Hello,

We sell toys through supermarkets and online, and families keep asking us for a small flying camera that fits in a jacket pocket. Please design us a foldable camera quadcopter. We expect to sell 100,000 a year. It is a cheap product, so the cost of every piece and every minute of assembly matters.

Folded, the body and arms must fit within 140 x 90 x 60 mm. Ready to fly, it may weigh no more than 150 g. It should hover for 15 minutes on one 3.7 V lithium cell. The battery must come out without tools, and a child must not be able to connect it upside down. It should charge in under two hours from the micro-USB leads that we already pack.

The camera sends live pictures to a phone over WiFi. The user turns it by hand, from level to straight down, and it must stay where it is put. The aircraft should hold its height and place by itself over a normal floor, and it must work with our present 2.4 GHz handset.

The arms must stay open at full throttle, yet fold by hand with no button or tool. No wire may show. We want it to look like an orange sports car, with headlights that light and a lamp at each propeller. Leave us somewhere to clip propeller guards, which we will draw later to suit.

It will be used indoors and in dry, calm gardens. It has to pass the European toy rules, EN 71-1 and EN 62115.

Our factory moulds plastics and rubber, presses and plates sheet metal, sprays, prints and packs. Nearby suppliers do die casting, turning, wire work, powder metal, foam and film cutting, circuit boards, small motors and batteries.

Regards,
Product manager

## Design

**What the brief asks in numbers**

The groups add up as body 35 g, boards 9 g, four arms 40 g, propellers 6 g, camera 3 g and battery 41 g. That makes 134 g, an estimate to be weighed; the 120 g in the program's spec is a rougher estimate, from toys of this size. I size for the heavier figure, so each rotor lifts 0.33 N in hover.

**1. Large, slow, geared rotors**

Fifteen minutes decides the rotor. An 8 mm coreless motor can turn a propeller of about 60 mm directly. Hover power goes up as the diameter goes down, so at equal efficiency each motor would take 103/60 of the 1.2 A that a 103 mm rotor needs, or about 2.1 A. With 0.4 A for electronics that is 8.8 A, and a 1.6 Ah cell is flat in 11 minutes.

I take 103 mm rotors, geared 48:9 or 5.33 to 1. Each motor then needs about 1.2 A:

- Hover current: 4 x 1.2 + 0.4 = 5.2 A.
- Fifteen minutes takes 1.3 Ah, or 81 % of the cell.

The rotor needs about 3 mN·m at 7,600 rpm. At 9,400 rpm that becomes 3 x (9,400/7,600)² = 4.6 mN·m. The motor gives 0.9 x 5.33 x 0.85 = 4.1 mN·m lastingly and 9 at its peak, so full throttle is for short climbs. The controller limits only current so far; it needs a time limit too, set from the motor's heating.

**2. Arms that fold in two storeys**

The arms are 68.7 mm from hinge to rotor, which leaves 12 mm between the front and rear rotor discs. Folded, front and rear arms overlap beside the body. Side by side at one height, the second pod would lie at least 14.8 mm further out and the width would be about 107 mm, over the limit.

So the front arms sit 25.5 mm above the rear ones. The rear arms fold forward first, through 101°. Their propellers end 25.1 mm above the floor, below the front arms' underside at 27.9 mm. The front arms then fold back through 113°. Their pods carry legs to the floor, and two feet under the tail complete the stance.

**3. A hinge that carries the wires and catches itself**

Each arm root has a hollow 5 mm trunnion above and a 4 mm pin below, trapped between body mouldings. No hinge screw is needed. Two motor wires and two lamp wires pass up the 2.8 mm bore, so folding only twists them.

At full lift, 0.50 N x 68.7 mm = 34 N·mm. With the bearings about 9.5 mm apart, that is 3.6 N on each.

A cam on the root passes a moulded spring, which drops in behind it at both ends of the swing and holds the arm against a wall. In front the spring is a finger on the chassis deck; behind it is a leaf in the belly cover. The hold is estimated at 12 mN·m against the rotor's 4.6, with release at about 45. A separate lock would add pieces and need a button.

Behind each open front arm, wires would show through two gaps, the battery's supply wires among them. One is 1.6 mm wide, between the root and the folded arm's stop; the other is about 4 mm, between that stop and the shell. A fin on the root narrows the first to 0.4 mm. A wall on the chassis closes the second, clear of the folded arm.

**4. A rotor drive that tolerates mouldings**

The shaft is 1.5 mm stainless steel in two oil-filled bronze bushes, 8.8 mm between centres. Bushes cost less than ball bearings and press straight into plastic towers. Lift pushes the gear's hub against the upper bush, so that one face sets the running mesh. End play is 0.15 + 0.08 = 0.23 mm.

The pinion is nylon and the crown gear acetal, which run well together. A rubber pad, squeezed from 1.5 to 1.2 mm, presses the motor into its saddles. The lamp wires run just under the top of the arm, where air holes would show them, so the motor has air holes only underneath.

Blades swing on posts, so they give way when they strike something. At 9,400 rpm a 0.45 g blade with its centre 27 mm out pulls 0.00045 x 0.027 x 984² = 12 N on its post.

**5. A battery pack that only goes in one way up**

A loose cell behind a door would leave a child handling a plug. I put the 9 x 28 x 60 mm cell in a sliding case with its charger and socket. An off-centre rib under the case passes a notch in the belly's rim. Upside down, the rib meets the latch bar and the pack stops more than 55 mm short of the contacts.

The latch is a tongue 25.5 mm long, 16 wide and 1.5 thick. Freeing the hook's 1.0 mm bite takes about 4 N at the tip, and the root stress is 4 x 25.5 / 6 = 17 MPa, against a yield of about 40 for ABS. The side slots end in sharp corners there, which need a radius; fatigue is still to be worked out.

Peak current is 4 x 3.7 + 0.4 = 15.2 A. The 15 C cell can give 24 A, and its protection trips at 20 A.

**6. Camera and sensors**

A servo would cost a motor and a driver for something that the user does by hand. The camera turns on two trunnions instead, with an O-ring on each squeezed by a fifth. Friction is about 17 mN·m by estimate; the 3 g pod, even 10 mm off its axis, needs 0.3. Moulded stops end the tilt at level and straight down.

A downward camera watches the floor. A barometer on the flight board reads height, with foam over it against the rotors' wash.

**7. One chassis between two covers**

The chassis deck is 1.1 mm thick. The battery lies under it and the boards above it. The belly cover closes the rear hinges, and the orange top shell closes the front ones. The car's shape is in the shell, with separate lenses, grille and louvred window, so nothing needs masking and spraying.

**How the pieces are made**

- Housings, arms, covers and cheeks: injection moulded ABS, mostly 1.1 to 1.2 mm thick, drafted. One arm moulding serves front left and rear right, its mirror the other two.
- Hubs, caps and pod rings: clear PC. Blades: PP. Headlight lenses: acrylic.
- Gears: moulded, since cutting the teeth of 800,000 a year would cost more per piece.
- Shafts: cut and formed from ground wire, then knurled. Bushes: sintered.
- Battery contacts: stamped phosphor bronze, nickel plated.
- Faceplate, foam and pads: die-cut.
- Flight and charge boards: FR4, made and fitted with their parts by a circuit board supplier.
- Bought: motors, cell, cameras, WiFi board, aerial, LEDs, O-rings and tapping screws.

**Order of assembly**

1. Press the pinions, gears and bushes. Fill each arm, thread its wires through the trunnion, and screw on the cover.
2. Add pod ring, hub, blades and cap.
3. Set downward camera, camera pod and rear arms in the belly cover, with the catches pressed aside and the arms at mid-swing. Fit grille, headlight LEDs, WiFi board and aerial to the chassis, then lower it, screw it down and plug both camera ribbons into the WiFi board.
4. Set in the front arms, contacts and flight board, and plug in arms, headlights and video board.
5. Cement window, power button and lenses into the top shell, stick the foam to the window, close the shell, and slide in the battery.

For service, four screws from below release the shell. The welded pack is replaced whole.

**Check against the brief**

- Folded body and arms within 140 x 90 x 60 mm: met, 124 x 78 x 51. The loose blades are not in this figure; laid straight along the arms they make it about 180 mm long, which is a weakness for a jacket pocket. The buyer has to say whether that will do; if not, the blades must fold further.
- Mass of 150 g: met by estimate, 134 g.
- Hover for 15 minutes on 3.7 V: met by calculation, to be flown.
- Charge under two hours: about 85 minutes from a 1.5 A supply, to be tested. Missed from a 0.5 A computer port, at 1.6 / 0.5 = 3.2 hours or more, so a 1.5 A adapter must be specified.
- Battery out without tools, not connectable upside down: met. There is no fuse or reverse-polarity part; the cell's protection circuit and the rib do those jobs.
- Camera from level to straight down: met, 90°. Holding its angle: to be tested.
- Phone pictures, handset, holding height and place: provided for, to be tested. The handset's radio protocol is needed first.
- Arms open at full throttle, folded by hand: to be tested. The catches depend on moulding accuracy, and their ABS springs stay bent: the hold left after creep must be worked out, and the preload raised if it nears 4.6 mN·m.
- No wire showing: missed in one place. With the camera level, its ribbon can be seen from below, through the slot that lets the housing tilt round it. The ribbon is black, to be lost against the black housing and belly cover; a sample has to show that it is. Unless the buyer agrees to this, the slot needs a cover. A slit of 0.4 mm also stays behind each open front arm, and the sample has to show that no wire is seen through it. The arms are closed on top to hide the lamp wires, so the motors' temperature has to be tested with only the holes underneath to cool them.
- Orange sports-car look, headlights and propeller lamps: met.
- Guards: met, with two pegs and a notch on each pod.
- EN 71-1 and EN 62115: to be tested.
- Cost: not costed; pieces and assembly minutes must be priced before tooling.

The weakest point is lift. An estimated 205 g on a full cell is 1.5 times the weight, and 170 g at 3.7 V only 1.3 times. Whether that is enough in calm air stays open: lift at the end of the flight must be worked out from the cell's voltage under load. If it falls short, the aircraft must get lighter or the motors stronger.

design.py (build123d, millimetres) builds the pieces and their assembly, and ends with product, the parts list, where each made piece names the folder of its shop programs. Part 1 of 3:

FILE: design.py
"""Folding camera quadcopter: four geared brushed rotors on folding arms, a hand-tilted camera and a slide-in battery.

x runs across, y toward the tail, z up from the floor. Left is the aircraft's left, +x.
"""

from functools import cache
from math import acos, cos, degrees, pi, radians, sin, tan

from build123d import *


SIDES = (1, -1)
WALL, DRAFT, FINE_DRAFT = 1.1, 1.0, 0.6
SMALL_SCREW, SMALL_PILOT, SMALL_CLEAR, SMALL_WELL = 1.4, 1.1, 1.6, 3.0  # tapping screws for plastics
BODY_SCREW, BODY_PILOT, BODY_CLEAR, BODY_WELL = 1.7, 1.35, 2.0, 3.6

# Arms. Each is drawn about its rotor axis, x outward and z from its underside.
FRONT_PIVOT, FRONT_Z, FRONT_SWEEP, FRONT_FOLD = (19, -22), 27.9, -27, 113
REAR_PIVOT, REAR_Z, REAR_SWEEP, REAR_FOLD = (22, 37), 2.4, 13, 101
ARM_L, ARM_OFFSET, ARM_W, ARM_H, ARM_SEAM = 68.5, 5, 10.6, 12.6, 4.4
ROOT, ROOT_R, DOGLEG = (-ARM_L, ARM_OFFSET), 4.6, 27
NECK_LOW, NECK_HIGH, STEP_X, STEP_SKEW, RAMP_L = 3.3, 9.8, -51.6, 31, 4
TRUNNION_D, TRUNNION_H, WIRE_BORE, ROOT_PIN_D, ROOT_PIN_H, PIVOT_PLAY = 5.0, 3.1, 2.8, 4.0, 1.8, 0.12
COLLAR_D, COLLAR_H, HINGE_FLOAT = 7.4, 0.95, 0.15  # thrust collar under the upper bearing
BEARING_Z = NECK_HIGH + COLLAR_H + HINGE_FLOAT
# Detents: a cam on each root passes the nose of a moulded spring, which drops in behind it at both ends of the swing and holds the arm on its stop.
# The noses are drawn into flanks of 45 degrees by their preload; they hold the arm against the rotor's torque, and let go at about 45 mN m
CAM_R, NOSE_R, NOSE_TIP = 5.9, 5.25, 0.8
FINGER_PRELOAD, LEAF_PRELOAD = 0.3, 0.4  # they take up the hinge's play too, and at the rear the draft of the stops
FINGER_W, FINGER_TOP, FINGER_ANGLE = 12, 32.8, 5  # front: a tapered finger on the deck
LEAF_L, LEAF_T, LEAF_GAP, LEAF_ANGLE = 15, 2.5, 1.1, 3  # rear: a leaf in a window of the belly cover
POD_D, POD_H, CROWN_D, CROWN_H = 19, 13.1, 15.8, 14.6
LIP_X, LIP_D, LIP_H, PEG_R, PEG_ANGLE, PEG_D, PEG_H = 3.6, 16, 7.3, 9.3, 36, 2.8, 11.6  # socket and pegs for a guard
VENT_D, VENT_PITCH, VENT_X, VENT_Y = 2.3, 4.8, -16.7, 2.2
POD_SCREWS, POD_SCREW_Z, BEAM_SCREW = [(-10.2, side * 6.7) for side in SIDES], 1.8, (-41, 0)
POD_BOSS_D, POD_BOSS_TOP, POD_SEAT_D = 3.1, 9.9, 4.0
BEAM_BOSS_D, REGISTER_H = 3.3, 0.8  # the arm's boss enters the cover, and sets the two hinge pins in line
LEG_TOP, LEG_FOOT = (5.5, 7.0, 11.2), (4.7, 4.7, 6.8)  # middle, thickness, width
NUB_AT, NUB_D, NUB_H = (-2.4, 6.0), 3.0, 1.7

# Rotor drive
MOTOR_D, MOTOR_L, MOTOR_X, MOTOR_Z, MOTOR_SHAFT_D, MOTOR_SHAFT_L = 8, 16, -9.7, 6.3, 1.0, 4.4  # 816 coreless motor
SADDLES, MOTOR_PAD = (VENT_X + VENT_PITCH / 2, VENT_X - VENT_PITCH / 2), (3.4, 3, 1.5)
MODULE, PINION_TEETH, CROWN_TEETH, PRESSURE_ANGLE, SHIFT, BACKLASH = 0.3, 9, 48, 20, 0.4, 0.08
PINION_TIP_R, PINION_ROOT_R, PINION_L, PINION_GAP, TIP_CLEARANCE = 1.72, 1.1, 3.2, 0.8, 0.09
CROWN_IN, CROWN_OUT, GEAR_WEB, GEAR_HUB_D = 7.0, 7.9, 1.0, 3.4
SHAFT_D, SHAFT_Z, SHAFT_TIP_D, KNURL_FIT = 1.5, (1.1, 16.9), 1.4, 0.01  # the knurls, which grip beyond this fit, are drawn smooth
KNURLS = ((5.0, 9.0), (13.9, 16.6))
BUSH_D, BUSH_L, BUSH_BORE, BUSH_FIT, BUSH_Z = 4.5, 2.0, 1.54, 0.03, (1.35, 10.15)
ROTOR_DROP, ROTOR_RISE = 0.15, 0.08  # end play: lift takes the gear's hub to the upper bush, which sets the mesh; pushed down, its spokes give and it lands on the lower one
GEAR_HUB_Z = (BUSH_Z[0] + BUSH_L + ROTOR_DROP, BUSH_Z[1] - ROTOR_RISE)
BUSH_FLUTES = (10, 1.4, 0.2)  # count, radius, depth
POD_LAMP_X = -5.3

# Propellers
POD_RING_STEPS = ((14.6, 1.2), (13.9, 2.15), (13.2, 3.1))  # diameter, height
HUB_Z, HUB_T, HUB_L, HUB_W, HUB_STEM_D, HUB_STEM_Z = 18.2, 1.1, 19, 6.4, 3.7, 13.5
BLADE_PIVOT, POST_D, EYE_D, EYE_T, BLADE_PLAY, CAP_T = 6.3, 2.4, 6.0, 1.6, 0.15, 1.3
BLADE_Z = HUB_Z + HUB_T + BLADE_PLAY
CAP_Z = BLADE_Z + EYE_T + BLADE_PLAY
HUB_SCREW_Z, HUB_PILOT = CAP_Z + 0.4, 1.2  # PC takes a wider pilot than ABS
AEROFOIL = ((0, 0), (0.03, 0.75), (0.1, 0.96), (0.35, 1), (0.75, 0.96), (0.91, 0.8), (1, 0))  # share of the chord, and of the thickness over the land
BLADE_LAND = 0.4  # of the rounded nose and the tapered trailing edge: the least that fills
BLADE_ROWS = [  # station, leading edge, trailing edge, height of the leading edge, pitch, thickness
    (1.5, 1.6, -2.1, 0.8, 0, 1.2), (5.5, 3.9, -4.1, 1.2, 10, 1.3), (9.5, 5.3, -7.1, 1.6, 19, 1.2), (13.5, 5.7, -8.0, 1.7, 21, 1.05),
    (17.5, 5.6, -7.7, 1.6, 20, 1.0), (21.5, 5.4, -7.2, 1.5, 19, 0.95), (25.5, 5.2, -6.7, 1.35, 18, 0.9), (29.5, 5.0, -6.2, 1.2, 17, 0.9),
    (33.5, 4.8, -5.7, 1.05, 16, 0.85), (37.5, 4.6, -5.2, 0.9, 15, 0.85), (41.5, 4.4, -4.7, 0.75, 14, 0.8), (45.5, 4.2, -4.2, 0.6, 13, 0.8)]
BLADE_L, BLADE_TIP_R, BLADE_RIB = 45.2, 1.2, (3.9, 9.6, 2.2)  # the rib's start, end and width
BLADE_SWING, BLADE_TRAIL = (-92, 90), 80
SPACER_L, SPACER_TOP = 7.7, HUB_SCREW_Z - 1.1  # the spacer's corners stop the blades before they can reach the pod ring

# Top shell
SHELL_WALL, CABIN_DRAFT, BODY_HALF, WAIST_Z, SKIRT_Z, ARCH_Z = 1.2, 4, 19, 27.1, 34.1, 38
SHOULDER_Z = REAR_Z + BEARING_Z + WALL
SHELL_EDGE_R, BROW_Z = 0.6, 38.4
ROOF_ROWS = [  # y, height of the wing's crest, half width, dip of the bonnet between the wings
    (-68, 35.8, 24.0, 0), (-56, 42, 24.6, 0.4), (-44, 46.3, 25.3, 0.9), (-32, 48, 25.6, 1.0), (-20, 47.8, 25.5, 0.5), (-8, 45.6, 25.1, -0.9),
    (4, 43.5, 25, -0.7), (16, 41.3, 25, -0.5), (28, 38.8, 25, -0.7), (40, 36.1, 25, -1.1), (54, 33.1, 25, -0.8)]
ROOF_RUN = [0, 6, 10.5, 13, 16.8, 20.3, 23.5, 26.5, 31]  # distance along a section, at each of its points
NOSE_EDGE = [(0, -66.1), (11.3, -62.5), (11.6, -64.1), (19, -58.9), (27.5, -50.2)]
WING_END = [(27.5, -17.3), (16.5, -5.8)]
WAIST = (18.2, 18.2)
CABIN = [(BODY_HALF + 0.05, -14), WAIST, (16.4, 39.5), (12.4, 50.8)]
SHOULDER = [(10, WAIST[1] + 0.6), (WAIST[0], WAIST[1] + 0.6), (27.6, 31.2), (25.5, 43.8), (15.8, 51.2), (10, 51.2)]
SHOULDER_TOP, SHOULDER_LEAN = (27.4, 31.3, 21.7), (0.36, 0.05, 1)
BEVEL = [(19.2, 18.1, 0.4, 29.2), (22.5, 17.85, 2.0, 28.6), (39.5, 16.4, 1.9, 28.4), (50, 12.7, 0.9, 26.8)]  # y, x of the cabin's wall, width, top
ARCH_Y = (-37.4, -7.6)
HEADLIGHT = [(21.5, -43.4), (15.9, -50.6), (16.0, -53.6), (19.3, -55.7), (22.3, -52.6), (22.5, -43.9)]
LENS_FLANGE, LENS_SEAT = 0.8, ((19, -50, 41.5), (0.03, -0.36, 1))
BONNET_SEAM = [(0, -56.4), (8, -55.8), (15.7, -53.4)]
WING_SEAM = [(19.9, -45), (20.4, -33), (20.5, -21), (20.4, -10.4)]
SEAM_W, SEAM_DEPTH = 0.35, 0.15
BUTTON_Y, BUTTON_D, BUTTON_SLOT, BUTTON_NECK, BUTTON_END = -4.6, 7.4, 0.5, 3.4, 1.6
BUTTON_ROOT, BUTTON_FOOT, BUTTON_ANGLE = (0, 4.4, 42.3), (9, 2.8), 2.8
BUTTON_GAP = 0.25  # over the switch
WINDOW = [(14.2, 9.2), (13, 39.4), (7, 40.6)]
WINDOW_SEAT, WINDOW_SLOPE, WINDOW_BACK, LOUVRES, LOUVRE_STEP = (0, 9.2, 41.1), -11, 0.4, 5, 0.55
LOUVRE_FACETS = [(3.5, 0.35), (8.5, -0.05), (20, -0.05)]  # across the louvres: x, rise
NOSE_SCREW, NOSE_SCREW_Z, TAIL_SCREW, TAIL_SCREW_Z = (21, -39.8), 34.4, (19, 45), 4.7

# Chassis and belly cover
TUB_WALL, DECK_Z, BAY_HALF, FRONT_Y, TAIL_Y = 1.1, 21.5, 15.95, -43.5, 48.2
BAY_WALL, BAY_TAIL_Y, PLATE_SEAM = 1.3, WAIST[1] - 1, SHOULDER_Z - 0.5
HULL_Z, HULL_HALF, BULKHEAD_Y = (25, 30.2), 24.5, -51.6
BELLY_Z, BELLY_WALL, BELLY_RISE = 3.4, 1.1, ((-18, 0), (FRONT_Y, 4.4))
BELLY_SEAM = [(-110, DECK_Z), (-32.6, DECK_Z), (-31.8, 15.2), (7.0, 15.2), (7.7, 5.7), (110, 5.7)]
BELLY_SCREW, BELLY_SCREW_Z, FOOT_AT, FOOT_D = (11, -29), 12.3, (12.6, 44.2), 6
GRILLE_SCREW = (7.5, 33.3)  # x, z
GRILLE_FRONT, GRILLE_RAKE = [(0, -65.2), (11.5, -62.9), (18.5, -58.7), (25.6, -52.6)], 9
GRILLE_FACE = [(0, 29.7), (12, 29.8), (19, 30.2), (22.8, 31), (24.3, 33.4), (24.0, 38.2), (17.5, 38.3), (11.5, 37.15), (0, 35.85)]
GRILLE_MOUTHS = ([(14.0, 36.6), (19.5, 31.7), (22.0, 32.2), (23.0, 33.8), (22.8, 36.9), (17.6, 37)], [(5.5, 35.4), (5.5, 34.5), (14.2, 34.7), (12.6, 36.1)])
GRILLE_JAW = [(0, 31), (12, 31.1), (17.9, 31.4), (15.5, 33.5), (0, 33.2)]
GRILLE_ROOM = [(0, 31), (18, 31.5), (18, 36.9), (11.6, 36), (0, 34.65)]
HEADLAMP_AT = (17, -46.4, 38.2)

# Camera
CAMERA_AXIS = (0, -52.3, 16.5)
CAMERA_W, CAMERA_H, CAMERA_R, CAMERA_FACE, CAMERA_SPLIT, CAMERA_TILT = 21.5, 15, 2.6, 9, 3.7, 90
FACEPLATE, FILM_T, LENS_X, LENS_D = (19, 12.6), 0.3, -4.8, 4.0
CHEEK_X, CHEEK_STEPS = 12.2, ((15.6, 16.4), (14, 17.9), (9.4, 18.9))  # diameter, outer face
CHEEK_NOTCH, CHEEK_DIMPLE = 145, (168, 1.4, 0.35)  # on the ring's front: the notch's angle; the dimple's angle, diameter and depth
CAMERA_PIN_D, TILT_PLAY, CAMERA_LUG, CAMERA_SCREW = 3.1, 0.2, (3.9, 6.1, 1.6), (4.6, 0)
TILT_CORD, TILT_GAP = 1.0, 0.8  # O-rings squeezed by a fifth: about 17 mN m of friction
CHEEK_TAIL_X, CHEEK_TAIL_Z = (13.9, 15.3), (12.3, DECK_Z)
MODULE_SIDE, MODULE_T, BARREL_D, BARREL_L, RIBBON_W = 8, 2.6, 6, 2.4, 6
DOWN_CAMERA = (0, -31, 9)

# Battery and boards
PACK_W, PACK_Y, PACK_Z, PACK_R = 31.5, (-17, 55.5), (7.3, 21.3), (2.5, 4.5)  # corner radius at the nose and at the tail
KEY_X, KEY_W, KEY_H, KEY_Y, KEY_PLAY = 4.5, 1.2, 2.2, (-9, 52.3), 1.4  # rib under the pack: upside down it meets the latch's bar, 8 inside the mouth
GRIPS = ((52.2, 33.1, 0.9), (54.7, 22, 1.5))  # ribs for the finger under the pack's tail, the first round its sides too: y, width, height
RAIL_X, RAIL_LEAD = (7.9, 9.1), 4.5
CELL, CELL_Y, TAPE_T = (28, 60, 9.0), 20.9, 0.5  # size 902860
LATCH_W, LATCH_T, LATCH_ROOT, LATCH_TIP, LATCH_ANGLE = 16, 1.5, 31, 56.5, 4.8  # about 4 N on its tip free it
HOOK_W, HOOK_Y, HOOK_H, HOOK_RAMP = 9, 47.4, 1.3, 5.5  # it bites 1.0 with the pack on its rails
LATCH_SILL, LATCH_BAR_Y = 2.1, 50.4  # the case stops the latch short of the cell; end of the bar that it hooks behind
CHARGE_BOARD, CHARGE_BOARD_Y, USB_W = (28.4, 11.4, 1.0), -14.7, 8.6  # micro-USB B socket
CHARGE_BOARD_Z = PACK_Z[0] + WALL + 0.1 + CHARGE_BOARD[1] / 2
CHARGE_LAMP, CELL_PAD, THERMISTOR_PAD = (6.6, 4.3), (11.9, 0.9), (11.4, 3.4)  # on the charge board, whose +x is the aircraft's right
CELL_PAD_Z = CHARGE_BOARD_Z + CELL_PAD[1]
CONTACT_X, CONTACT_W, CONTACT_T, CONTACT_R, CONTACT_SCREW_Y = 8, 4, 0.3, 0.9, CHARGE_BOARD_Y - 7.1
BOARD, BOARD_AT, BOARD_SCREWS = (29, 52, 1.0), (0, 7, 29.8), [(side * 12, y) for side in SIDES for y in (-5, 19)]
SWITCH_AT, SWITCH_H = (0, -6.6), 1.6  # Omron B3U-1000P, which clicks after 0.15
BAROMETER_AT, FOAM = (-6.6, 19.6), (4.5, 4.5, 7)
VIDEO_BOARD, VIDEO_BOARD_Y, AERIAL, AERIAL_Y = (19, 28, 1.0), 3, (25, 2.6, 0.3), 38.6

ACROSS = Plane.YZ  # sketches in y and z, extruded along x
AHEAD = Plane.XZ  # sketches in x and z, extruded toward the nose


# Sketches and features that the pieces share

def both(half):
    """A symmetric outline from its half at x >= 0."""
    return [*half, *((-x, y) for x, y in reversed(half) if x)]


def handed(points, side):
    return [(side * x, y) for x, y in points]


def box(x0, x1, y0, y1):
    return [(x0, y0), (x1, y0), (x1, y1), (x0, y1)]


def polar(r, angle, about=(0, 0)):
    return about[0] + r * cos(radians(angle)), about[1] + r * sin(radians(angle))


def inset(points, by):
    """The outline with each side moved inward."""
    corners = [Vector(*p) for p in points]
    turn = 1 if sum(a.cross(b).Z for a, b in zip(corners, corners[1:] + corners[:1])) > 0 else -1
    normals = [Vector(0, 0, turn).cross(b - a).normalized() for a, b in zip(corners, corners[1:] + corners[:1])]
    moved = [p + (m + n) * (by / (1 + m.dot(n))) for p, m, n in zip(corners, normals[-1:] + normals, normals)]
    return [(p.X, p.Y) for p in moved]


def rounded(width, length, radius, at=(0, 0)):
    with BuildSketch() as sketch:
        with Locations(at):
            RectangleRounded(width, length, radius)
    return sketch.face()


def softened(points, radius):
    with BuildSketch() as sketch:
        Polygon(*points, align=None)
        fillet(sketch.vertices(), radius)
    return sketch.face()


def prism(outline, start, end, draft=DRAFT, plane=Plane.XY):
    """The outline at start, extruded to end and narrowing on the way."""
    base, way = plane.offset(start), plane.z_dir * (end - start)
    solid = Solid.extrude(base * (outline if isinstance(outline, Face) else Face(Wire.make_polygon(outline))), way)
    sides = [face for face in solid.faces() if abs(face.normal_at().dot(plane.z_dir)) < 0.5]
    return solid.draft(sides, Plane(base.origin, z_dir=way), draft) if draft else solid


def cone(at, d, start, end, draft=DRAFT, plane=Plane.XY):
    """A round of diameter d at start that narrows toward end."""
    base = Plane(plane.from_local_coords((*at, start)), x_dir=plane.x_dir, z_dir=plane.z_dir * (end - start))
    length = abs(end - start)
    return Solid.make_cone(d / 2, d / 2 - length * tan(radians(draft)), length, base) if draft else Solid.make_cylinder(d / 2, length, base)


def pad(*sizes, **how):
    add(prism(*sizes, **how))


def pocket(*sizes, **how):
    add(prism(*sizes, **how), mode=Mode.SUBTRACT)


def boss(*sizes, **how):
    add(cone(*sizes, **how))


def bore(*sizes, **how):
    add(cone(*sizes, **how), mode=Mode.SUBTRACT)


def seat(at, d, start, end, lead=0.3, draft=0, plane=Plane.XY):
    """A bore with a lead-in at its mouth."""
    bore(at, d, start, end, draft, plane)
    bore(at, d + 2 * lead, start, start + (lead + 0.1) * (1 if end > start else -1), 45, plane)


def spigot(at, d, start, end, lead=0.3, plane=Plane.XY):
    """A straight pin with a lead-in at its tip."""
    shoulder = end - lead * (1 if end > start else -1)
    boss(at, d, start, shoulder, 0, plane)
    boss(at, d, shoulder, end, 45, plane)


def mirrored(piece, about=Plane.YZ):
    with BuildPart() as other:
        add(piece)
        mirror(about=about, mode=Mode.REPLACE)
    return other.part


# Arms

STEP_PLANE = Plane((STEP_X, 0, 0), x_dir=(*polar(1, -STEP_SKEW), 0), z_dir=(*polar(1, -STEP_SKEW - 90), 0))


def neck_point(along, across):
    """A point of the dog-leg, measured from the hinge axis."""
    return polar(across, 90 - DOGLEG, polar(along, -DOGLEG, ROOT))


def arm_plan(wall):
    half, radius = ARM_W / 2 - wall, ROOT_R - wall
    kinks = [neck_point((ARM_OFFSET + side * (radius * cos(radians(DOGLEG)) - half)) / sin(radians(DOGLEG)), side * radius) for side in SIDES]
    with BuildSketch() as plan:
        with BuildLine():
            Polyline(neck_point(0, -radius), kinks[1], (0, -half), (0, half), kinks[0], neck_point(0, radius))
            ThreePointArc(neck_point(0, radius), neck_point(-radius, 0), neck_point(0, -radius))
        make_face()
    return plan.face()


def pod_plan(wall):
    """The pod with the guard socket's lip at its outer end."""
    near, far = POD_D / 2 - wall, LIP_D / 2 - wall
    angle = acos((near - far) / LIP_X) * 180 / pi
    with BuildSketch() as plan:
        with BuildLine():
            ThreePointArc(polar(near, angle), (-near, 0), polar(near, -angle))
            Line(polar(near, -angle), polar(far, -angle, (LIP_X, 0)))
            ThreePointArc(polar(far, -angle, (LIP_X, 0)), (LIP_X + far, 0), polar(far, angle, (LIP_X, 0)))
            Line(polar(far, angle, (LIP_X, 0)), polar(near, angle))
        make_face()
    return plan.face()


def vents(start, end):
    with Locations((VENT_X, 0)):
        with GridLocations(VENT_PITCH, 2 * VENT_Y, 3, 2):
            bore((0, 0), VENT_D, start, end, 0)


def boss_web(at, d, flare):
    """The web that ties a pod screw's boss into the beam's wall and the pod, over the boss's whole width."""
    (x, y), half, wall = at, d / 2 - 0.1, ARM_W / 2 - 0.5
    return [(x + along, across if y > 0 else -across) for along, across in ((-half - flare, wall), (-half, abs(y)), (half, abs(y)), (half + flare, wall))]


@cache
def arm_skin(wall):
    with BuildPart() as skin:
        pad(arm_plan(wall), ARM_SEAM, ARM_H - wall)
        step = [(1.1, ARM_H + 1), (-0.4, NECK_HIGH), (-30, NECK_HIGH), (-30, ARM_H + 1)]
        pocket(inset(step, -wall), -30, 30, 0, STEP_PLANE)
        pad(pod_plan(wall), ARM_SEAM, LIP_H - wall)
        boss((0, 0), POD_D - 2 * wall - 0.02, ARM_SEAM, POD_H - wall)
        if not wall:
            chamfer(skin.edges().group_by(Axis.Z)[-1], 0.3)
        boss((0, 0), CROWN_D - 2 * wall, POD_H - wall, CROWN_H - wall, 5)
    return skin.part


@cache
def make_arm_a():
    """Upper half of the front left and rear right arms."""
    ceiling, motor_end = ARM_H - WALL, MOTOR_X - MOTOR_L
    with BuildPart() as arm:
        add(arm_skin(0))
        for at in POD_SCREWS:
            boss(at, POD_BOSS_D, ARM_SEAM, POD_BOSS_TOP)
            loft([Plane.XY.offset(z) * Face(Wire.make_polygon(boss_web(at, d, flare))) for z, d, flare in ((ARM_SEAM, POD_BOSS_D, 1), (POD_BOSS_TOP, POD_BOSS_D - 0.2, 0.3))], ruled=True)
        for side in SIDES:  # pegs and notch that a guard clips to
            boss(polar(PEG_R, side * PEG_ANGLE), PEG_D, LIP_H - 0.5, PEG_H)
            boss((-7.0, side * 5.9), 2.8, ARM_SEAM, ARM_H - 0.2)
        add(arm_skin(WALL), mode=Mode.SUBTRACT)
        pad([(8.6, -3.4), (10.2, -3.4), (11, 0), (10.2, 3.4), (8.6, 3.4)], ARM_SEAM, LIP_H - 0.4, 0)
        pocket(box(9.9, 13, -2.4, 2.4), LIP_H + 0.1, ARM_SEAM + WALL, 0)
        for side in SIDES:
            bore(polar(PEG_R + 0.1, side * PEG_ANGLE), 1.0, PEG_H, PEG_H - 0.5, 0)
        # Motor saddles and end stops
        for x in SADDLES:
            pad(box(x - WALL / 2, x + WALL / 2, -1.3, 1.3), ceiling + 0.1, MOTOR_Z + MOTOR_D / 2 - 0.6, 0)
        bore((0, MOTOR_Z), MOTOR_D, motor_end, MOTOR_X, 0, ACROSS)
        for x in (MOTOR_X + 0.65, motor_end - 0.65):
            pad(box(x - WALL / 2, x + WALL / 2, -1.3, 1.3), ceiling + 0.4, MOTOR_Z + 2.8, 0)
        # Tower of the upper bush, and the lamp's hole
        boss((0, 0), BUSH_D + 2.2, CROWN_H - WALL + 0.1, BUSH_Z[1] + 0.1)
        seat((0, 0), BUSH_D - BUSH_FIT, BUSH_Z[1] + 0.1, BUSH_Z[1] + BUSH_L, 0.2)
        bore((0, 0), SHAFT_D + 0.6, BUSH_Z[1], CROWN_H, 0)
        bore((0, 0), HUB_STEM_D + 0.7, CROWN_H, HUB_STEM_Z - 0.3, 0)
        bore((POD_LAMP_X, 0), 2.0, CROWN_H + 1, CROWN_H - WALL - 0.1, 0)
        with PolarLocations(POD_RING_STEPS[0][0] / 2 - 1.85, 4, 45):  # lugs that centre the clear ring
            boss((0, 0), 1.3, CROWN_H, CROWN_H + 0.5, 20)
        # Screw bosses and the hollow trunnion
        boss(BEAM_SCREW, BEAM_BOSS_D + 0.25, ceiling + 0.1, ARM_SEAM)
        spigot(BEAM_SCREW, BEAM_BOSS_D, ARM_SEAM, ARM_SEAM - REGISTER_H, 0.2)
        bore(BEAM_SCREW, SMALL_PILOT, ARM_SEAM - REGISTER_H, ARM_SEAM + 5.5, 0.5)
        for at in POD_SCREWS:
            bore(at, SMALL_PILOT, ARM_SEAM, ARM_SEAM + 4.4, 0.5)
        boss(ROOT, COLLAR_D, NECK_HIGH, NECK_HIGH + COLLAR_H)
        spigot(ROOT, TRUNNION_D, NECK_HIGH, NECK_HIGH + TRUNNION_H, 0.3)
        seat(ROOT, WIRE_BORE, NECK_HIGH - WALL - 0.1, NECK_HIGH + TRUNNION_H, 0.4, 0.5)
    return arm.part


def make_arm_b():
    """Upper half of the front right and rear left arms."""
    return mirrored(make_arm_a(), Plane.XZ)


@cache
def cover_skin(wall):
    with BuildPart() as skin:
        pad(arm_plan(wall), ARM_SEAM, wall)
        ramp = [(RAMP_L * (1 + 1 / NECK_LOW), -1), (0, NECK_LOW), (-30, NECK_LOW), (-30, -1)]
        pocket(inset(ramp, -wall * 1.01), -30, 30, 0, STEP_PLANE)
        pad(pod_plan(wall), ARM_SEAM, wall + 0.9)
        pad(pod_plan(wall + (ARM_SEAM - wall - 0.9) * tan(radians(DRAFT))), wall + 0.9, wall, 35)
    return skin.part


def leg_body(wall):
    """The front leg: a tapered D-section, or the room inside it."""
    with BuildPart() as leg:
        for (x, thick, wide), z in ((LEG_TOP, 0.5 + wall), (LEG_FOOT, wall - FRONT_Z)):
            with BuildSketch(Plane.XY.offset(z)) as section:
                with Locations((x, 0)):
                    Rectangle(thick - 2 * wall, wide - 2 * wall)
                fillet(section.vertices().group_by(Axis.X)[-1], 0.42 * wide - wall)
                fillet(section.vertices().group_by(Axis.X)[0], 1.5 - wall)
        loft(ruled=True)
        if not wall:
            fillet(leg.edges().group_by(Axis.Z)[0], 0.7)
    return leg.part


def cam_plan(front):
    """The detent's cam on the back of the root. Its ends lie on the flanks of the spring's nose, one with the arm open and one with it folded."""
    opened = 180 + (-FRONT_SWEEP if front else REAR_SWEEP)
    folded, foot = opened - (FRONT_FOLD if front else REAR_FOLD), ROOT_R - 0.5
    off = NOSE_TIP / 2 - NOSE_R - (FINGER_PRELOAD if front else LEAF_PRELOAD)
    flank = lambda r: degrees(acos(-off / r / 2 ** 0.5)) - 45  # how far round from the nose's middle its flank crosses the radius r
    ends = [polar(r, angle + way * flank(r), ROOT) for angle, way, radii in ((opened, -1, (CAM_R, foot)), (folded, 1, (foot, CAM_R))) for r in radii]
    with BuildSketch() as plan:
        with BuildLine():
            Polyline(*ends)
            ThreePointArc(ends[-1], polar(CAM_R, (opened + folded) / 2, ROOT), ends[0])
        make_face()
    return plan.face()


@cache
def arm_cover(front):
    motor_end = MOTOR_X - MOTOR_L
    with BuildPart() as cover:
        add(cover_skin(0))
        for at in POD_SCREWS:
            boss(at, POD_SEAT_D, ARM_SEAM, POD_SCREW_Z)
            pad(boss_web(at, POD_SEAT_D, 0.55), ARM_SEAM, POD_SCREW_Z)
        add(cover_skin(WALL), mode=Mode.SUBTRACT)
        pad(cam_plan(front), ARM_SEAM, NECK_LOW, 0)
        with Locations(*[(NUB_AT[0], side * NUB_AT[1]) for side in SIDES]):
            spigot((0, 0), NUB_D, 0, -NUB_H, 0.6)
        if front:
            add(leg_body(0))
            add(leg_body(WALL), mode=Mode.SUBTRACT)
            # A fin on the cam hides the wires behind the open arm's root
            pad([polar(r, 134 + way * turn, ROOT) for r, way in ((CAM_R - 0.05, 1), (ROOT_R + 0.25, -1)) for turn in (-26, 0, 26)], ARM_SEAM - 0.1, NECK_HIGH - 0.4, FINE_DRAFT)
        # Motor saddles and end stops
        for x in SADDLES:
            pad(box(x - 0.6, x + 0.6, -4.5, 4.5), WALL - 0.1, ARM_SEAM - 0.6, 0)
        bore((0, MOTOR_Z), MOTOR_D + 0.1, motor_end, MOTOR_X, 0, ACROSS)
        for x in (MOTOR_X + 0.65, motor_end - 0.65):
            pad(box(x - WALL / 2, x + WALL / 2, -1.8, 1.8), WALL - 0.1, MOTOR_Z - 2.6, 0)
        vents(-1, WALL + 0.1)
        # Tower of the lower bush, and tabs that centre the pod's halves
        boss((0, 0), BUSH_D + 2.2, 0.1, BUSH_Z[0] + BUSH_L - 0.1, 0)
        seat((0, 0), BUSH_D - BUSH_FIT, BUSH_Z[0] + BUSH_L - 0.1, BUSH_Z[0], 0.2)
        bore((0, 0), SHAFT_D + 0.6, BUSH_Z[0], -1, 0)
        for angle in (80, 128, -80, -128):
            with Locations(Rot(0, 0, angle)):
                pad(box(7.1, 8.8, -0.8, 0.8), WALL - 0.1, ARM_SEAM, FINE_DRAFT)
                pad(box(7.2, 8.28, -0.75, 0.75), ARM_SEAM, ARM_SEAM + 1.2, 2)
        # Screw seats and the lower hinge pin
        boss(BEAM_SCREW, BEAM_BOSS_D + 2.3, WALL - 0.1, ARM_SEAM)
        seat(BEAM_SCREW, BEAM_BOSS_D + 0.08, ARM_SEAM, ARM_SEAM - REGISTER_H, 0.1)
        bore(BEAM_SCREW, SMALL_WELL, -0.1, POD_SCREW_Z)
        for at in (*POD_SCREWS, BEAM_SCREW):
            bore(at, SMALL_CLEAR, POD_SCREW_Z - 0.1, ARM_SEAM + 0.1, 0)
        spigot(ROOT, ROOT_PIN_D, NECK_LOW, NECK_LOW - ROOT_PIN_H)
    return cover.part


def make_front_left_cover():
    return arm_cover(True)


def make_front_right_cover():
    return mirrored(arm_cover(True), Plane.XZ)


def make_rear_right_cover():
    return arm_cover(False)


def make_rear_left_cover():
    return mirrored(arm_cover(False), Plane.XZ)


# Rotor drive

PITCH_R = MODULE * PINION_TEETH / 2
BASE_R = PITCH_R * cos(radians(PRESSURE_ANGLE))


def half_tooth(r):
    """Half the angle, in radians, that a pinion tooth spans at radius r."""
    pitch, here = radians(PRESSURE_ANGLE), acos(min(BASE_R / r, 1))
    return (pi / 2 + 2 * SHIFT * tan(pitch)) / PINION_TEETH + tan(pitch) - pitch - tan(here) + here


@cache
def make_pinion():
    """Involute pinion along z, with a tooth on +x."""
    radii = [BASE_R + (PINION_TIP_R - BASE_R) * k / 4 for k in range(5)]
    flank = [(r, (half_tooth(r) - BACKLASH / 4 / r) * 180 / pi) for r in radii]
    with BuildPart() as pinion:
        with BuildSketch(mode=Mode.PRIVATE) as tooth:
            with BuildLine():
                for side in SIDES:
                    Line((0, 0), polar(BASE_R, side * flank[0][1]))
                    Spline(*[polar(r, side * angle) for r, angle in flank])
                ThreePointArc(polar(PINION_TIP_R, flank[-1][1]), (PINION_TIP_R, 0), polar(PINION_TIP_R, -flank[-1][1]))
            make_face()
        with BuildSketch():
            Circle(PINION_ROOT_R)
            with PolarLocations(0, PINION_TEETH):
                add(tooth.sketch)
        extrude(amount=PINION_L)
        seat((0, 0), MOTOR_SHAFT_D - KNURL_FIT, 0, PINION_L, 0.1)
    return pinion.part


def crown_tooth_section(r):
    """At each radius the crown's tooth is that of a rack which rolls on the pinion there."""
    rolling = r * PINION_TEETH / CROWN_TEETH
    half = pi * r / CROWN_TEETH - rolling * half_tooth(rolling) - BACKLASH / 4
    tip, root = PINION_ROOT_R + TIP_CLEARANCE, PINION_TIP_R + TIP_CLEARANCE + 0.02
    flank = [(half + (h - rolling) * tan(acos(BASE_R / rolling)), MOTOR_Z + h) for h in (tip, root)]
    return ACROSS.offset(r) * Face(Wire.make_polygon(both(flank)))


GEAR_WEB_Z = MOTOR_Z + PINION_TIP_R + TIP_CLEARANCE


@cache
def make_crown_gear():
    """Spoked face gear, teeth down, at its height in the pod."""
    with BuildPart() as gear:
        with BuildSketch(Plane.XY.offset(GEAR_WEB_Z)):
            Circle(CROWN_OUT + 0.03)
            Circle(CROWN_IN - 0.9, mode=Mode.SUBTRACT)
            with PolarLocations(CROWN_IN / 2, 6):
                Rectangle(CROWN_IN, 1.2)
            Circle(GEAR_HUB_D / 2 + 1)
        extrude(amount=GEAR_WEB)
        tooth = loft([crown_tooth_section(r) for r in (CROWN_IN, CROWN_OUT)], ruled=True, mode=Mode.PRIVATE)
        with PolarLocations(0, CROWN_TEETH):
            add(tooth)
        for z in GEAR_HUB_Z:
            boss((0, 0), GEAR_HUB_D, GEAR_WEB_Z + GEAR_WEB / 2, z)
        seat((0, 0), SHAFT_D - KNURL_FIT, GEAR_HUB_Z[1], GEAR_HUB_Z[0], 0.2)
    return gear.part


def shaft_profile():
    (low, high), r, tip, point = SHAFT_Z, SHAFT_D / 2, SHAFT_TIP_D / 2, 0.2
    return [(0, low), (r - point, low), (r, low + point), (r, HUB_STEM_Z - 0.05), (tip, HUB_STEM_Z + 0.15), (tip, high - point), (tip - point, high), (0, high)]


def make_rotor_shaft():
    """Knurled under the gear, and under the hub on a thinner tip, whose knurl passes the upper bush."""
    with BuildPart() as shaft:
        with BuildSketch(AHEAD):
            Polygon(*shaft_profile(), align=None)
        revolve(axis=Axis.Z)
    return shaft.part


def bush_plan():
    """Fluted against turning. The light press stretches its tower by 0.7 % at most; its seat's floor and the gear's hub keep it in."""
    count, radius, depth = BUSH_FLUTES
    with BuildSketch() as plan:
        Circle(BUSH_D / 2)
        with PolarLocations(BUSH_D / 2 + radius - depth, count):
            Circle(radius, mode=Mode.SUBTRACT)
    return plan.face()


def make_bush():
    with BuildPart() as bush:
        pad(bush_plan(), 0, BUSH_L, 0)
        bore((0, 0), BUSH_BORE, 0, BUSH_L, 0)
    return bush.part


def make_motor_pad():
    """Squeezed by a fifth, it presses the motor into the arm's saddles."""
    with BuildPart() as rubber:
        pad(rounded(*MOTOR_PAD[:2], 0.4), 0, MOTOR_PAD[2], 0)
    return rubber.part


def make_motor_can():
    """Along z, with its front face at z = 0."""
    with BuildPart() as can:
        boss((0, 0), MOTOR_D, 0, -MOTOR_L, 0)
        fillet(can.edges().filter_by(GeomType.CIRCLE), 0.3)
        bore((0, 0), MOTOR_SHAFT_D + 0.06, 0, -MOTOR_L + 3, 0)
    return can.part


def make_motor_shaft():
    with BuildPart() as shaft:
        spigot((0, 0), MOTOR_SHAFT_D, -MOTOR_L + 3.05, MOTOR_SHAFT_L, 0.15)
    return shaft.part


# Propellers

def make_pod_ring():
    """The clear stepped ring on the pod, which the lamp under it lights."""
    foot_d, top = POD_RING_STEPS[0][0], POD_RING_STEPS[-1][1]
    with BuildPart() as ring:
        for d, height in POD_RING_STEPS:
            boss((0, 0), d, 0, height, 0)
        fillet([e for e in ring.edges().filter_by(GeomType.CIRCLE) if any(abs(2 * e.radius - d) + abs(e.center().Z - h) < 0.01 for d, h in POD_RING_STEPS)], 0.3)
        bore((0, 0), foot_d - 2.2, 0, top - 1.1, 20)
        bore((0, 0), HUB_STEM_D + 1.2, 0, top, 0)
    return ring.part


def hub_plan():
    return rounded(HUB_L, HUB_W, HUB_W / 2 - 0.6)


@cache
def make_hub():
    """At its height above the arm's underside."""
    with BuildPart() as hub:
        pad(hub_plan(), HUB_Z, HUB_Z + HUB_T, 0)
        boss((0, 0), HUB_STEM_D, HUB_Z, HUB_STEM_Z, FINE_DRAFT)
        pad(rounded(SPACER_L, HUB_W, 0.4), HUB_Z, SPACER_TOP, 0)
        with GridLocations(2 * BLADE_PIVOT, 0, 2, 1):
            bore((0, 0), EYE_D + 0.6, SPACER_TOP, HUB_Z + HUB_T, 0)
            boss((0, 0), POST_D, HUB_Z, CAP_Z, 0)
            spigot((0, 0), POST_D - 0.8, CAP_Z, CAP_Z + CAP_T - 0.2, 0.2)
        with GridLocations(HUB_L - 1.6, 0, 2, 1):
            spigot((0, 0), 1.4, HUB_Z, HUB_Z - 0.8)
        seat((0, 0), SHAFT_TIP_D - KNURL_FIT, HUB_STEM_Z, SHAFT_Z[1], 0.15)
        bore((0, 0), HUB_PILOT, CAP_Z, SHAFT_Z[1] - 0.1, 0)
    return hub.part


@cache
def make_hub_cap():
    """Keyed on the hub's two posts, so that no torque passes through its screw."""
    with BuildPart() as cap:
        pad(hub_plan(), CAP_Z, CAP_Z + CAP_T, 0)
        fillet(cap.edges().group_by(Axis.Z)[-1], 0.5)
        boss((0, 0), SMALL_WELL + 2.2, CAP_Z, SPACER_TOP, 0)
        bore((0, 0), SMALL_WELL + 0.2, CAP_Z + CAP_T, HUB_SCREW_Z, 0)
        bore((0, 0), SMALL_CLEAR, HUB_SCREW_Z, HUB_Z, 0)
        with GridLocations(2 * BLADE_PIVOT, 0, 2, 1):
            bore((0, 0), POST_D - 0.65, CAP_Z, CAP_Z + CAP_T, 0)
    return cap.part


def camber_line(row):
    """Leading edge, middle and trailing edge of a blade section."""
    x, lead, trail, z, pitch, _ = row
    drop, camber = (lead - trail) * tan(radians(pitch)), (lead - trail) * pitch / 400
    return [Vector(x, lead, z), Vector(x, (lead + trail) / 2, z - drop / 2 + camber), Vector(x, trail, z - drop)]


def blade_section(row):
    """An aerofoil about the camber line; toward the eye it fills out into a shank."""
    camber, shares = Edge.make_spline(camber_line(row)), [share for share, _ in AEROFOIL]
    land = BLADE_LAND + (row[-1] - BLADE_LAND) * max(1 - row[0] / BLADE_RIB[1], 0)
    top, under = [[camber @ share + Vector(0, 0, way * (land + (row[-1] - land) * t) / 2) for share, t in AEROFOIL] for way in SIDES]
    faces = [Edge.make_spline(side, parameters=shares) for side in (top, under)]
    return Face(Wire([faces[0], Edge.make_line(top[-1], under[-1]), faces[1], Edge.make_line(under[0], top[0])]))


@cache
def make_blade_ccw():
    """Along +x from its pivot; the leading edge is at +y."""
    with BuildPart() as blade:
        loft([blade_section(row) for row in BLADE_ROWS])
        lead, trail = BLADE_ROWS[-1][1:3]
        tip = [(BLADE_L - 6, trail - 1.6), (BLADE_L - 0.3, trail + 0.1), (BLADE_L, 0), (BLADE_L - 0.2, lead - 0.1), (BLADE_L - 6, lead + 1.2)]
        add(prism(softened([(-5, -20), (BLADE_L - 6, -20), *tip, (BLADE_L - 6, 20), (-5, 20)], BLADE_TIP_R), -8, 8, 0), mode=Mode.INTERSECT)
        start, end, width = BLADE_RIB
        rib = prism(rounded(end - start, width, width / 2 - 0.1, ((start + end) / 2, 0.6)), 0.5, EYE_T + 0.3, 0)
        add(rib.fillet(0.7, rib.edges().group_by(Axis.Z)[-1]))
        boss((0, 0), EYE_D, 0, EYE_T, 0)
        bore((0, 0), POST_D + 0.2, -1, EYE_T + 1, 0)
    return blade.part


def make_blade_cw():
    return mirrored(make_blade_ccw(), Plane.XZ)


# Top shell and what is set into it

@cache
def roof(depth):
    """Bonnet, wings and roof as one loft, or what lies so far under its surface."""
    with BuildPart() as body:
        for k, (y, crest, half, dip) in enumerate(ROOF_ROWS):
            before, after = ROOF_ROWS[max(k - 1, 0)], ROOF_ROWS[min(k + 1, len(ROOF_ROWS) - 1)]
            down = depth * Vector(1, (after[1] - before[1]) / (after[0] - before[0])).length
            line = [(0, -dip, 0), (6, -dip - 0.08, 0), (10.5, -dip * (1 if dip > 0 else 0.75) - 0.2, 0), (13, -dip * 0.65 - 0.15, 0), (16.8, 0, 0), (20.3, -0.25, 11),
                    (half - 2.2, -1.3, 40), (half - 0.6, -3.9, 74), (half, -8.5, 87)]  # x, height from the crest, slope
            points = [(x - depth * sin(radians(slope)), crest + z - down * cos(radians(slope))) for x, z, slope in line]
            points = [(-x, z) for x, z in points[:0:-1]] + points
            foot = (points[-1][0] + 0.035 * (points[-1][1] - 10), 10)
            with BuildSketch(AHEAD.offset(-y)):
                with BuildLine():
                    add(Edge.make_spline([Vector(*p) for p in points], [Vector(0.035, 1), Vector(0.035, -1)], parameters=[-s for s in ROOF_RUN[:0:-1]] + ROOF_RUN, scale=False))
                    Polyline(points[-1], foot, (-foot[0], foot[1]), points[0])
                make_face()
        loft()
    return body.part


def shoulder_body(side, wall):
    with BuildPart() as body:
        pad(inset(handed(SHOULDER, side), wall), SHOULDER_Z - 1, WAIST_Z + 5, 1.5)
        top = Plane((side * SHOULDER_TOP[0], *SHOULDER_TOP[1:]), z_dir=(side * SHOULDER_LEAN[0], *SHOULDER_LEAN[1:]))
        split(bisect_by=top.offset(-wall), keep=Keep.BOTTOM)
        if not wall:
            fillet([edge for edge in body.edges() if edge.center().Z > SHOULDER_Z], SHELL_EDGE_R)
    return body.part


@cache
def shell_skin(wall):
    """The top shell's outer body, or the room in it, which is open at the nose."""
    flare = (WAIST_Z - SHOULDER_Z + 1) * tan(radians(CABIN_DRAFT))
    with BuildPart() as skin:
        nose = [(0, -67.5), (28.5, -67.5)] if wall else NOSE_EDGE
        pad(both(nose + [(x, y - wall * 1.4) for x, y in WING_END]), SKIRT_Z - 3, 55, FINE_DRAFT)
        pad(inset(both(CABIN), wall - flare), SHOULDER_Z - 1, 55, CABIN_DRAFT)
        add(roof(wall), mode=Mode.INTERSECT)
        if not wall:
            rim = skin.faces().filter_by(GeomType.BSPLINE).sort_by(SortBy.AREA)[-1].edges()
            fillet([edge for edge in rim if not NOSE_EDGE[-1][1] < edge.center().Y < WING_END[0][1]], SHELL_EDGE_R)
        for side in SIDES:
            add(shoulder_body(side, wall))
    return skin.part


def under_rim():
    """All that lies under the shell's stepped rim, and the battery's doorway."""
    rim = [(-110, SKIRT_Z), (ARCH_Y[0] - 0.4, SKIRT_Z), (ARCH_Y[0], ARCH_Z), (ARCH_Y[1], ARCH_Z), (ARCH_Y[1] + 1, WAIST_Z),
           (WAIST[1], WAIST_Z), (WAIST[1] + 1.6, SHOULDER_Z), (110, SHOULDER_Z), (110, -30), (-110, -30)]
    with BuildPart() as room:
        pad(rim, -70, 70, 0, ACROSS)
        for side in SIDES:  # where the grille wraps round the corners
            pad([(BULKHEAD_Y + 0.6, SKIRT_Z - 1), (BULKHEAD_Y + 0.1, BROW_Z), (-110, BROW_Z), (-110, SKIRT_Z - 1)], side * 19, side * 70, 0, ACROSS)
        pad(both([(BAY_HALF + 1.1, SHOULDER_Z - 1), (BAY_HALF + 0.6, DECK_Z + 1.3)]), -TAIL_Y + 3, -110, 0, AHEAD)
    return room.part


def window_plane():
    return Plane(WINDOW_SEAT, x_dir=(1, 0, 0), z_dir=(0, *polar(1, 90 + WINDOW_SLOPE)))


def engrave(marks):
    """Shallow lines that follow the roof, from their plan."""
    add(extrude(Plane.XY.offset(36.8) * marks, 14, dir=(0, 0, 1), mode=Mode.PRIVATE) - roof(SEAM_DEPTH), mode=Mode.SUBTRACT)


def bonnet_seams():
    with BuildSketch() as marks:
        for line in ([(-x, y) for x, y in BONNET_SEAM[:0:-1]] + BONNET_SEAM, WING_SEAM, handed(WING_SEAM, -1)):
            across = Vector(0, SEAM_W / 2) if line[0][0] * line[-1][0] < 0 else Vector(SEAM_W / 2, 0)
            with BuildLine():
                edges = [Spline(*[Vector(*p) + across * side for p in line]) for side in SIDES]
                for end in (0, 1):
                    Line(edges[0] @ end, edges[1] @ end)
            make_face()
    return marks.sketch


def button_plan(grow):
    with BuildSketch() as plan:
        with Locations((0, BUTTON_Y)):
            Circle(BUTTON_D / 2 + grow)
            Rectangle(BUTTON_NECK + 2 * grow, BUTTON_END - BUTTON_Y + grow / 10, align=(Align.CENTER, Align.MIN))
    return plan.face()

@cache
def make_top_shell():
    bearing_z = FRONT_Z + BEARING_Z
    with BuildPart() as room:  # what stands in the shell is taken out of its room
        add(shell_skin(SHELL_WALL))
        add(prism(inset(both(WINDOW), -1.4), 32.8, 50, 0).split(window_plane(), Keep.TOP), mode=Mode.SUBTRACT)
        for side in SIDES:
            nose, tail, pivot = handed([NOSE_SCREW, TAIL_SCREW, FRONT_PIVOT], side)
            brow = [(x, y + run) for run, line in ((-1, NOSE_EDGE[2:]), (1.55, NOSE_EDGE[:1:-1])) for x, y in line]
            pocket(handed(brow, side), BROW_Z, 50, 0)
            bore(nose, 4.2, 50, NOSE_SCREW_Z + 1.2, FINE_DRAFT)
            boss(nose, BODY_PILOT, NOSE_SCREW_Z + 1.2, NOSE_SCREW_Z + 10, 0.5)
            bore(tail, 3.7, 28.8, SHOULDER_Z, FINE_DRAFT)
            boss(tail, BODY_PILOT, SHOULDER_Z, SHOULDER_Z + 8, 0.5)
            # Upper bearing of the front arm, slotted for its wires
            bore(pivot, TRUNNION_D + 2.9, 50, bearing_z, FINE_DRAFT)
            boss(pivot, TRUNNION_D + PIVOT_PLAY, bearing_z, bearing_z + 7.4, FINE_DRAFT)
            pad(handed(box(FRONT_PIVOT[0] - 5, FRONT_PIVOT[0], FRONT_PIVOT[1] - 1.4, FRONT_PIVOT[1] + 1.4), side), bearing_z, bearing_z + 7.2, FINE_DRAFT)
    with BuildPart() as shell:
        add(shell_skin(0))
        for side in SIDES:  # bevel between cabin and shoulder
            loft([AHEAD.offset(-y) * Face(Wire.make_polygon(handed([(x - 0.4, high), (x + wide, 24.4), (x - 0.4, 24.4)], side))) for y, x, wide, high in BEVEL], ruled=True)
        add(room.part, mode=Mode.SUBTRACT)
        add(under_rim(), mode=Mode.SUBTRACT)
        pocket(both(WINDOW), 32.8, 50, 0)
        pocket(button_plan(BUTTON_SLOT), 42.8, 50, 0)
        for side in SIDES:
            pocket(softened(handed(HEADLIGHT, side), 0.5), 36.8, 50, 0)
        engrave(bonnet_seams())
    return shell.part


def button_plane():
    return window_plane().offset(-0.25)


@cache
def make_power_button():
    """A key on a springy tongue, whose foot is cemented under the roof. Its stem stands over the flight board's switch."""
    with BuildPart() as button:
        pad(rounded(*BUTTON_FOOT, 0.8, (0, BUTTON_ROOT[1] + 0.2 + BUTTON_FOOT[1] / 2)), 38.8, 50, 0)
        pad(box(-BUTTON_NECK / 2, BUTTON_NECK / 2, 0, BUTTON_ROOT[1] + 1), 38.8, 50, 0)
        add(roof(SHELL_WALL + 0.03), mode=Mode.INTERSECT)
        add(prism(button_plan(0), 38.8, 50, 0) & roof(0))
        split(bisect_by=button_plane())
        boss(SWITCH_AT, 2.8, 44.8, BOARD_TOP + SWITCH_H + BUTTON_GAP, FINE_DRAFT)
        with BuildSketch(mode=Mode.PRIVATE) as mark:
            with Locations((0, BUTTON_Y)):
                Circle(2.5)
                Circle(2.5 - SEAM_W, mode=Mode.SUBTRACT)
                with Locations((0, -2)):
                    Rectangle(2.2, 2, mode=Mode.SUBTRACT)
                with Locations((0, -1)):
                    Rectangle(SEAM_W, 3)
        engrave(mark.sketch)
    return button.part


def lens_plane():
    return Plane(LENS_SEAT[0], x_dir=Vector(0, 1, 0).cross(Vector(LENS_SEAT[1])), z_dir=LENS_SEAT[1])


@cache
def make_left_headlight():
    with BuildPart() as lens:
        pad(softened(inset(HEADLIGHT, -LENS_FLANGE), 1.2), 36.8, 50, 0)
        pocket(box(21.2, 30, -60, -40), 35.8, 51, 0)
        add(roof(SHELL_WALL + 0.05), mode=Mode.INTERSECT)
        add(prism(softened(inset(HEADLIGHT, 0.08), 0.45), 36.8, 50, 0) & roof(0))
        split(bisect_by=lens_plane())
    return lens.part


def make_right_headlight():
    return mirrored(make_left_headlight())


@cache
def make_rear_window():
    """Louvred panel with a raised spine, and a flange that is cemented under the roof."""
    plane, pitch = window_plane(), (WINDOW[1][1] - WINDOW[0][1] + 2.4) / LOUVRES
    slats = [(k * pitch + run, 1.55 - 0.17 * k + rise) for k in range(LOUVRES) for run, rise in ((0.15, -LOUVRE_STEP / 2), (pitch, LOUVRE_STEP / 2))]
    side_view = Plane(plane.origin, x_dir=plane.y_dir, z_dir=(1, 0, 0))
    with BuildPart() as window:
        for x, rise in sorted(both(LOUVRE_FACETS)):
            with BuildSketch(side_view.offset(x)):
                Polygon((-1, -0.5), *[(y, z + rise) for y, z in [(-1, slats[0][1]), *slats]], (slats[-1][0], -0.5), align=None)
        loft(ruled=True)
        add(prism(inset(both(WINDOW), 0.1), 30, 50, 0), mode=Mode.INTERSECT)
        add(prism(inset(both(WINDOW), -1.2), 30, 50, 0) & prism(box(-20, 20, -5, 40), -0.05, -1.05, 0, plane))
        add(prism(inset(both(WINDOW), 1.3), 30, 50, 0) & prism(box(-20, 20, -5, 40), -2, -WINDOW_BACK, 0, plane), mode=Mode.SUBTRACT)
    return window.part


def grille_slab(depth):
    """What lies behind the grille's face by more than depth."""
    return prism(both([(x, y + depth) for x, y in GRILLE_FRONT] + [(30, GRILLE_FRONT[-1][1] + depth), (30, -30)]), 39.3, 26.8, GRILLE_RAKE)


@cache
def make_grille():
    back = -BULKHEAD_Y
    with BuildPart() as grille:
        pad(both(GRILLE_FACE), back, 66, FINE_DRAFT, AHEAD)
        add(grille_slab(0), mode=Mode.INTERSECT)
        for mouth in (both(GRILLE_JAW), *[handed(m, side) for m in GRILLE_MOUTHS for side in SIDES]):
            add(prism(mouth, 66, back - 1, 0, AHEAD) - grille_slab(2), mode=Mode.SUBTRACT)
        add(prism(both(GRILLE_ROOM), back, 66, FINE_DRAFT, AHEAD) & grille_slab(3.5), mode=Mode.SUBTRACT)
        for at in handed([GRILLE_SCREW], 1) + handed([GRILLE_SCREW], -1):
            pad(box(at[0] - 1.5, at[0] + 1.5, at[1] - 2.3, at[1] + 2.9), 60.4, back, FINE_DRAFT, AHEAD)
            bore(at, SMALL_PILOT, back, back + 6, 0.5, AHEAD)
    return grille.part


# Chassis and belly cover

def arm_place(front, side, fold=0):
    pivot, z, sweep = (FRONT_PIVOT, FRONT_Z, FRONT_SWEEP + fold) if front else (REAR_PIVOT, REAR_Z, REAR_SWEEP - fold)
    hand = side if front else -side
    return Pos(side * pivot[0], pivot[1], z) * Rot(0, 0, 90 - side * (90 - sweep)) * Pos(ARM_L, -hand * ARM_OFFSET)


def stop_wall(front, folded, reach):
    """The outline, on the left side, of a wall that the arm's neck lies against at one end of its swing."""
    way, place = 1 if folded else -1, arm_place(front, 1, (FRONT_FOLD if front else REAR_FOLD) * folded)
    corners = [neck_point(along, way * (ROOT_R + across)) for along, across in box(*reach, 0.02, 1.3)]
    return [tuple((place * Pos(x, y if front else -y)).position)[:2] for x, y in corners]


STOP_BUTTRESS = [(20.7, -33.9), (22.3, -35.0), (22.3, -37.8), (20.7, -37.8)]  # from the front arm's open stop to the screw well
HINGE_SCREEN = [(18.7, -12.4), (15.6, -9.9), (15.8, -6.5), (14.9, -6.5), (14.9, -10.7), (17.7, -13.0)]  # from the front arm's folded stop to behind the shell's edge: it hides the supply wires
TUB = [(17, FRONT_Y), (BODY_HALF, -38), (BODY_HALF, -14), (WAIST[0], WAIST[1] + 2)]
HULL_LOW = [(15, -48.5), (BODY_HALF, -43), (BODY_HALF, -12), (BODY_HALF - 1, -8.5)]
HULL_HIGH = [(HULL_HALF - 1.5, BULKHEAD_Y + 0.05), (HULL_HALF, BULKHEAD_Y + 2), (HULL_HALF, -15.5), (BODY_HALF - 1, -8.5)]


@cache
def chassis_skin(wall):
    """The tub and its flared bow, or the room in them above the deck."""
    tub = inset(both(TUB[:-1] + [(TUB[-1][0], TUB[-1][1] + wall * 3)]), wall)
    with BuildPart() as skin:
        pad(tub, WAIST_Z, DECK_Z + wall * WALL / TUB_WALL if wall else BELLY_Z, FINE_DRAFT)
        for outline, z in ((HULL_LOW, HULL_Z[0] + wall), (HULL_HIGH, HULL_Z[1] + wall / 2)):
            with BuildSketch(Plane.XY.offset(z)):
                Polygon(*inset(both(outline), wall), align=None)
        loft(ruled=True)
        pad(inset(both(HULL_HIGH), wall), HULL_Z[1] + wall / 2, SKIRT_Z + 10, -FINE_DRAFT)
        if wall:
            pad(tub, WAIST_Z, SKIRT_Z + 10, 0)
    return skin.part


def over_chassis():
    """All that lies above the chassis's stepped rim."""
    shelf = FRONT_Z + NECK_LOW - 0.3
    rim = [(-110, SKIRT_Z), (ARCH_Y[0] - 0.6, SKIRT_Z), (ARCH_Y[0] - 0.3, shelf), (-9, shelf), (-8, WAIST_Z), (WAIST[1] - 0.1, WAIST_Z),
           (WAIST[1] + 1.55, PLATE_SEAM), (110, PLATE_SEAM), (110, 80), (-110, 80)]
    return prism(rim, -70, 70, 0, ACROSS)


def under_seam():
    return prism([*BELLY_SEAM, (110, -30), (-110, -30)], -70, 70, 0, ACROSS)


FINGER_X = FRONT_PIVOT[0] - NOSE_R
LEAF_X, LEAF_ROOT, LEAF_END, LEAF_TOP = REAR_PIVOT[0] - CAM_R - 0.3, REAR_PIVOT[1] - LEAF_L, REAR_PIVOT[1] + 1.8, REAR_Z + ARM_SEAM


def detent_finger(side):
    """It stands on the deck, inboard of the front arm's root, and narrows to a bevelled nose at the height of the cam."""
    def section(width, z, inward=0):
        half = [(inward, width / 2 - inward), (0.7, width / 2 + 0.7 - 2 * inward), (WALL, width / 2 + 0.7 - 2 * inward)]
        return Plane.XY.offset(z) * Face(Wire.make_polygon([(side * (FINGER_X - x), FRONT_PIVOT[1] + way * y) for way in SIDES for x, y in half[::way]]))

    return Solid.make_loft([face.outer_wire() for face in (
        section(FINGER_W - 1.4, DECK_Z + WALL, -0.08), section(NOSE_TIP, FRONT_Z + NECK_LOW - 0.2), section(NOSE_TIP, FINGER_TOP - 0.4), section(NOSE_TIP, FINGER_TOP, 0.2))], ruled=True)
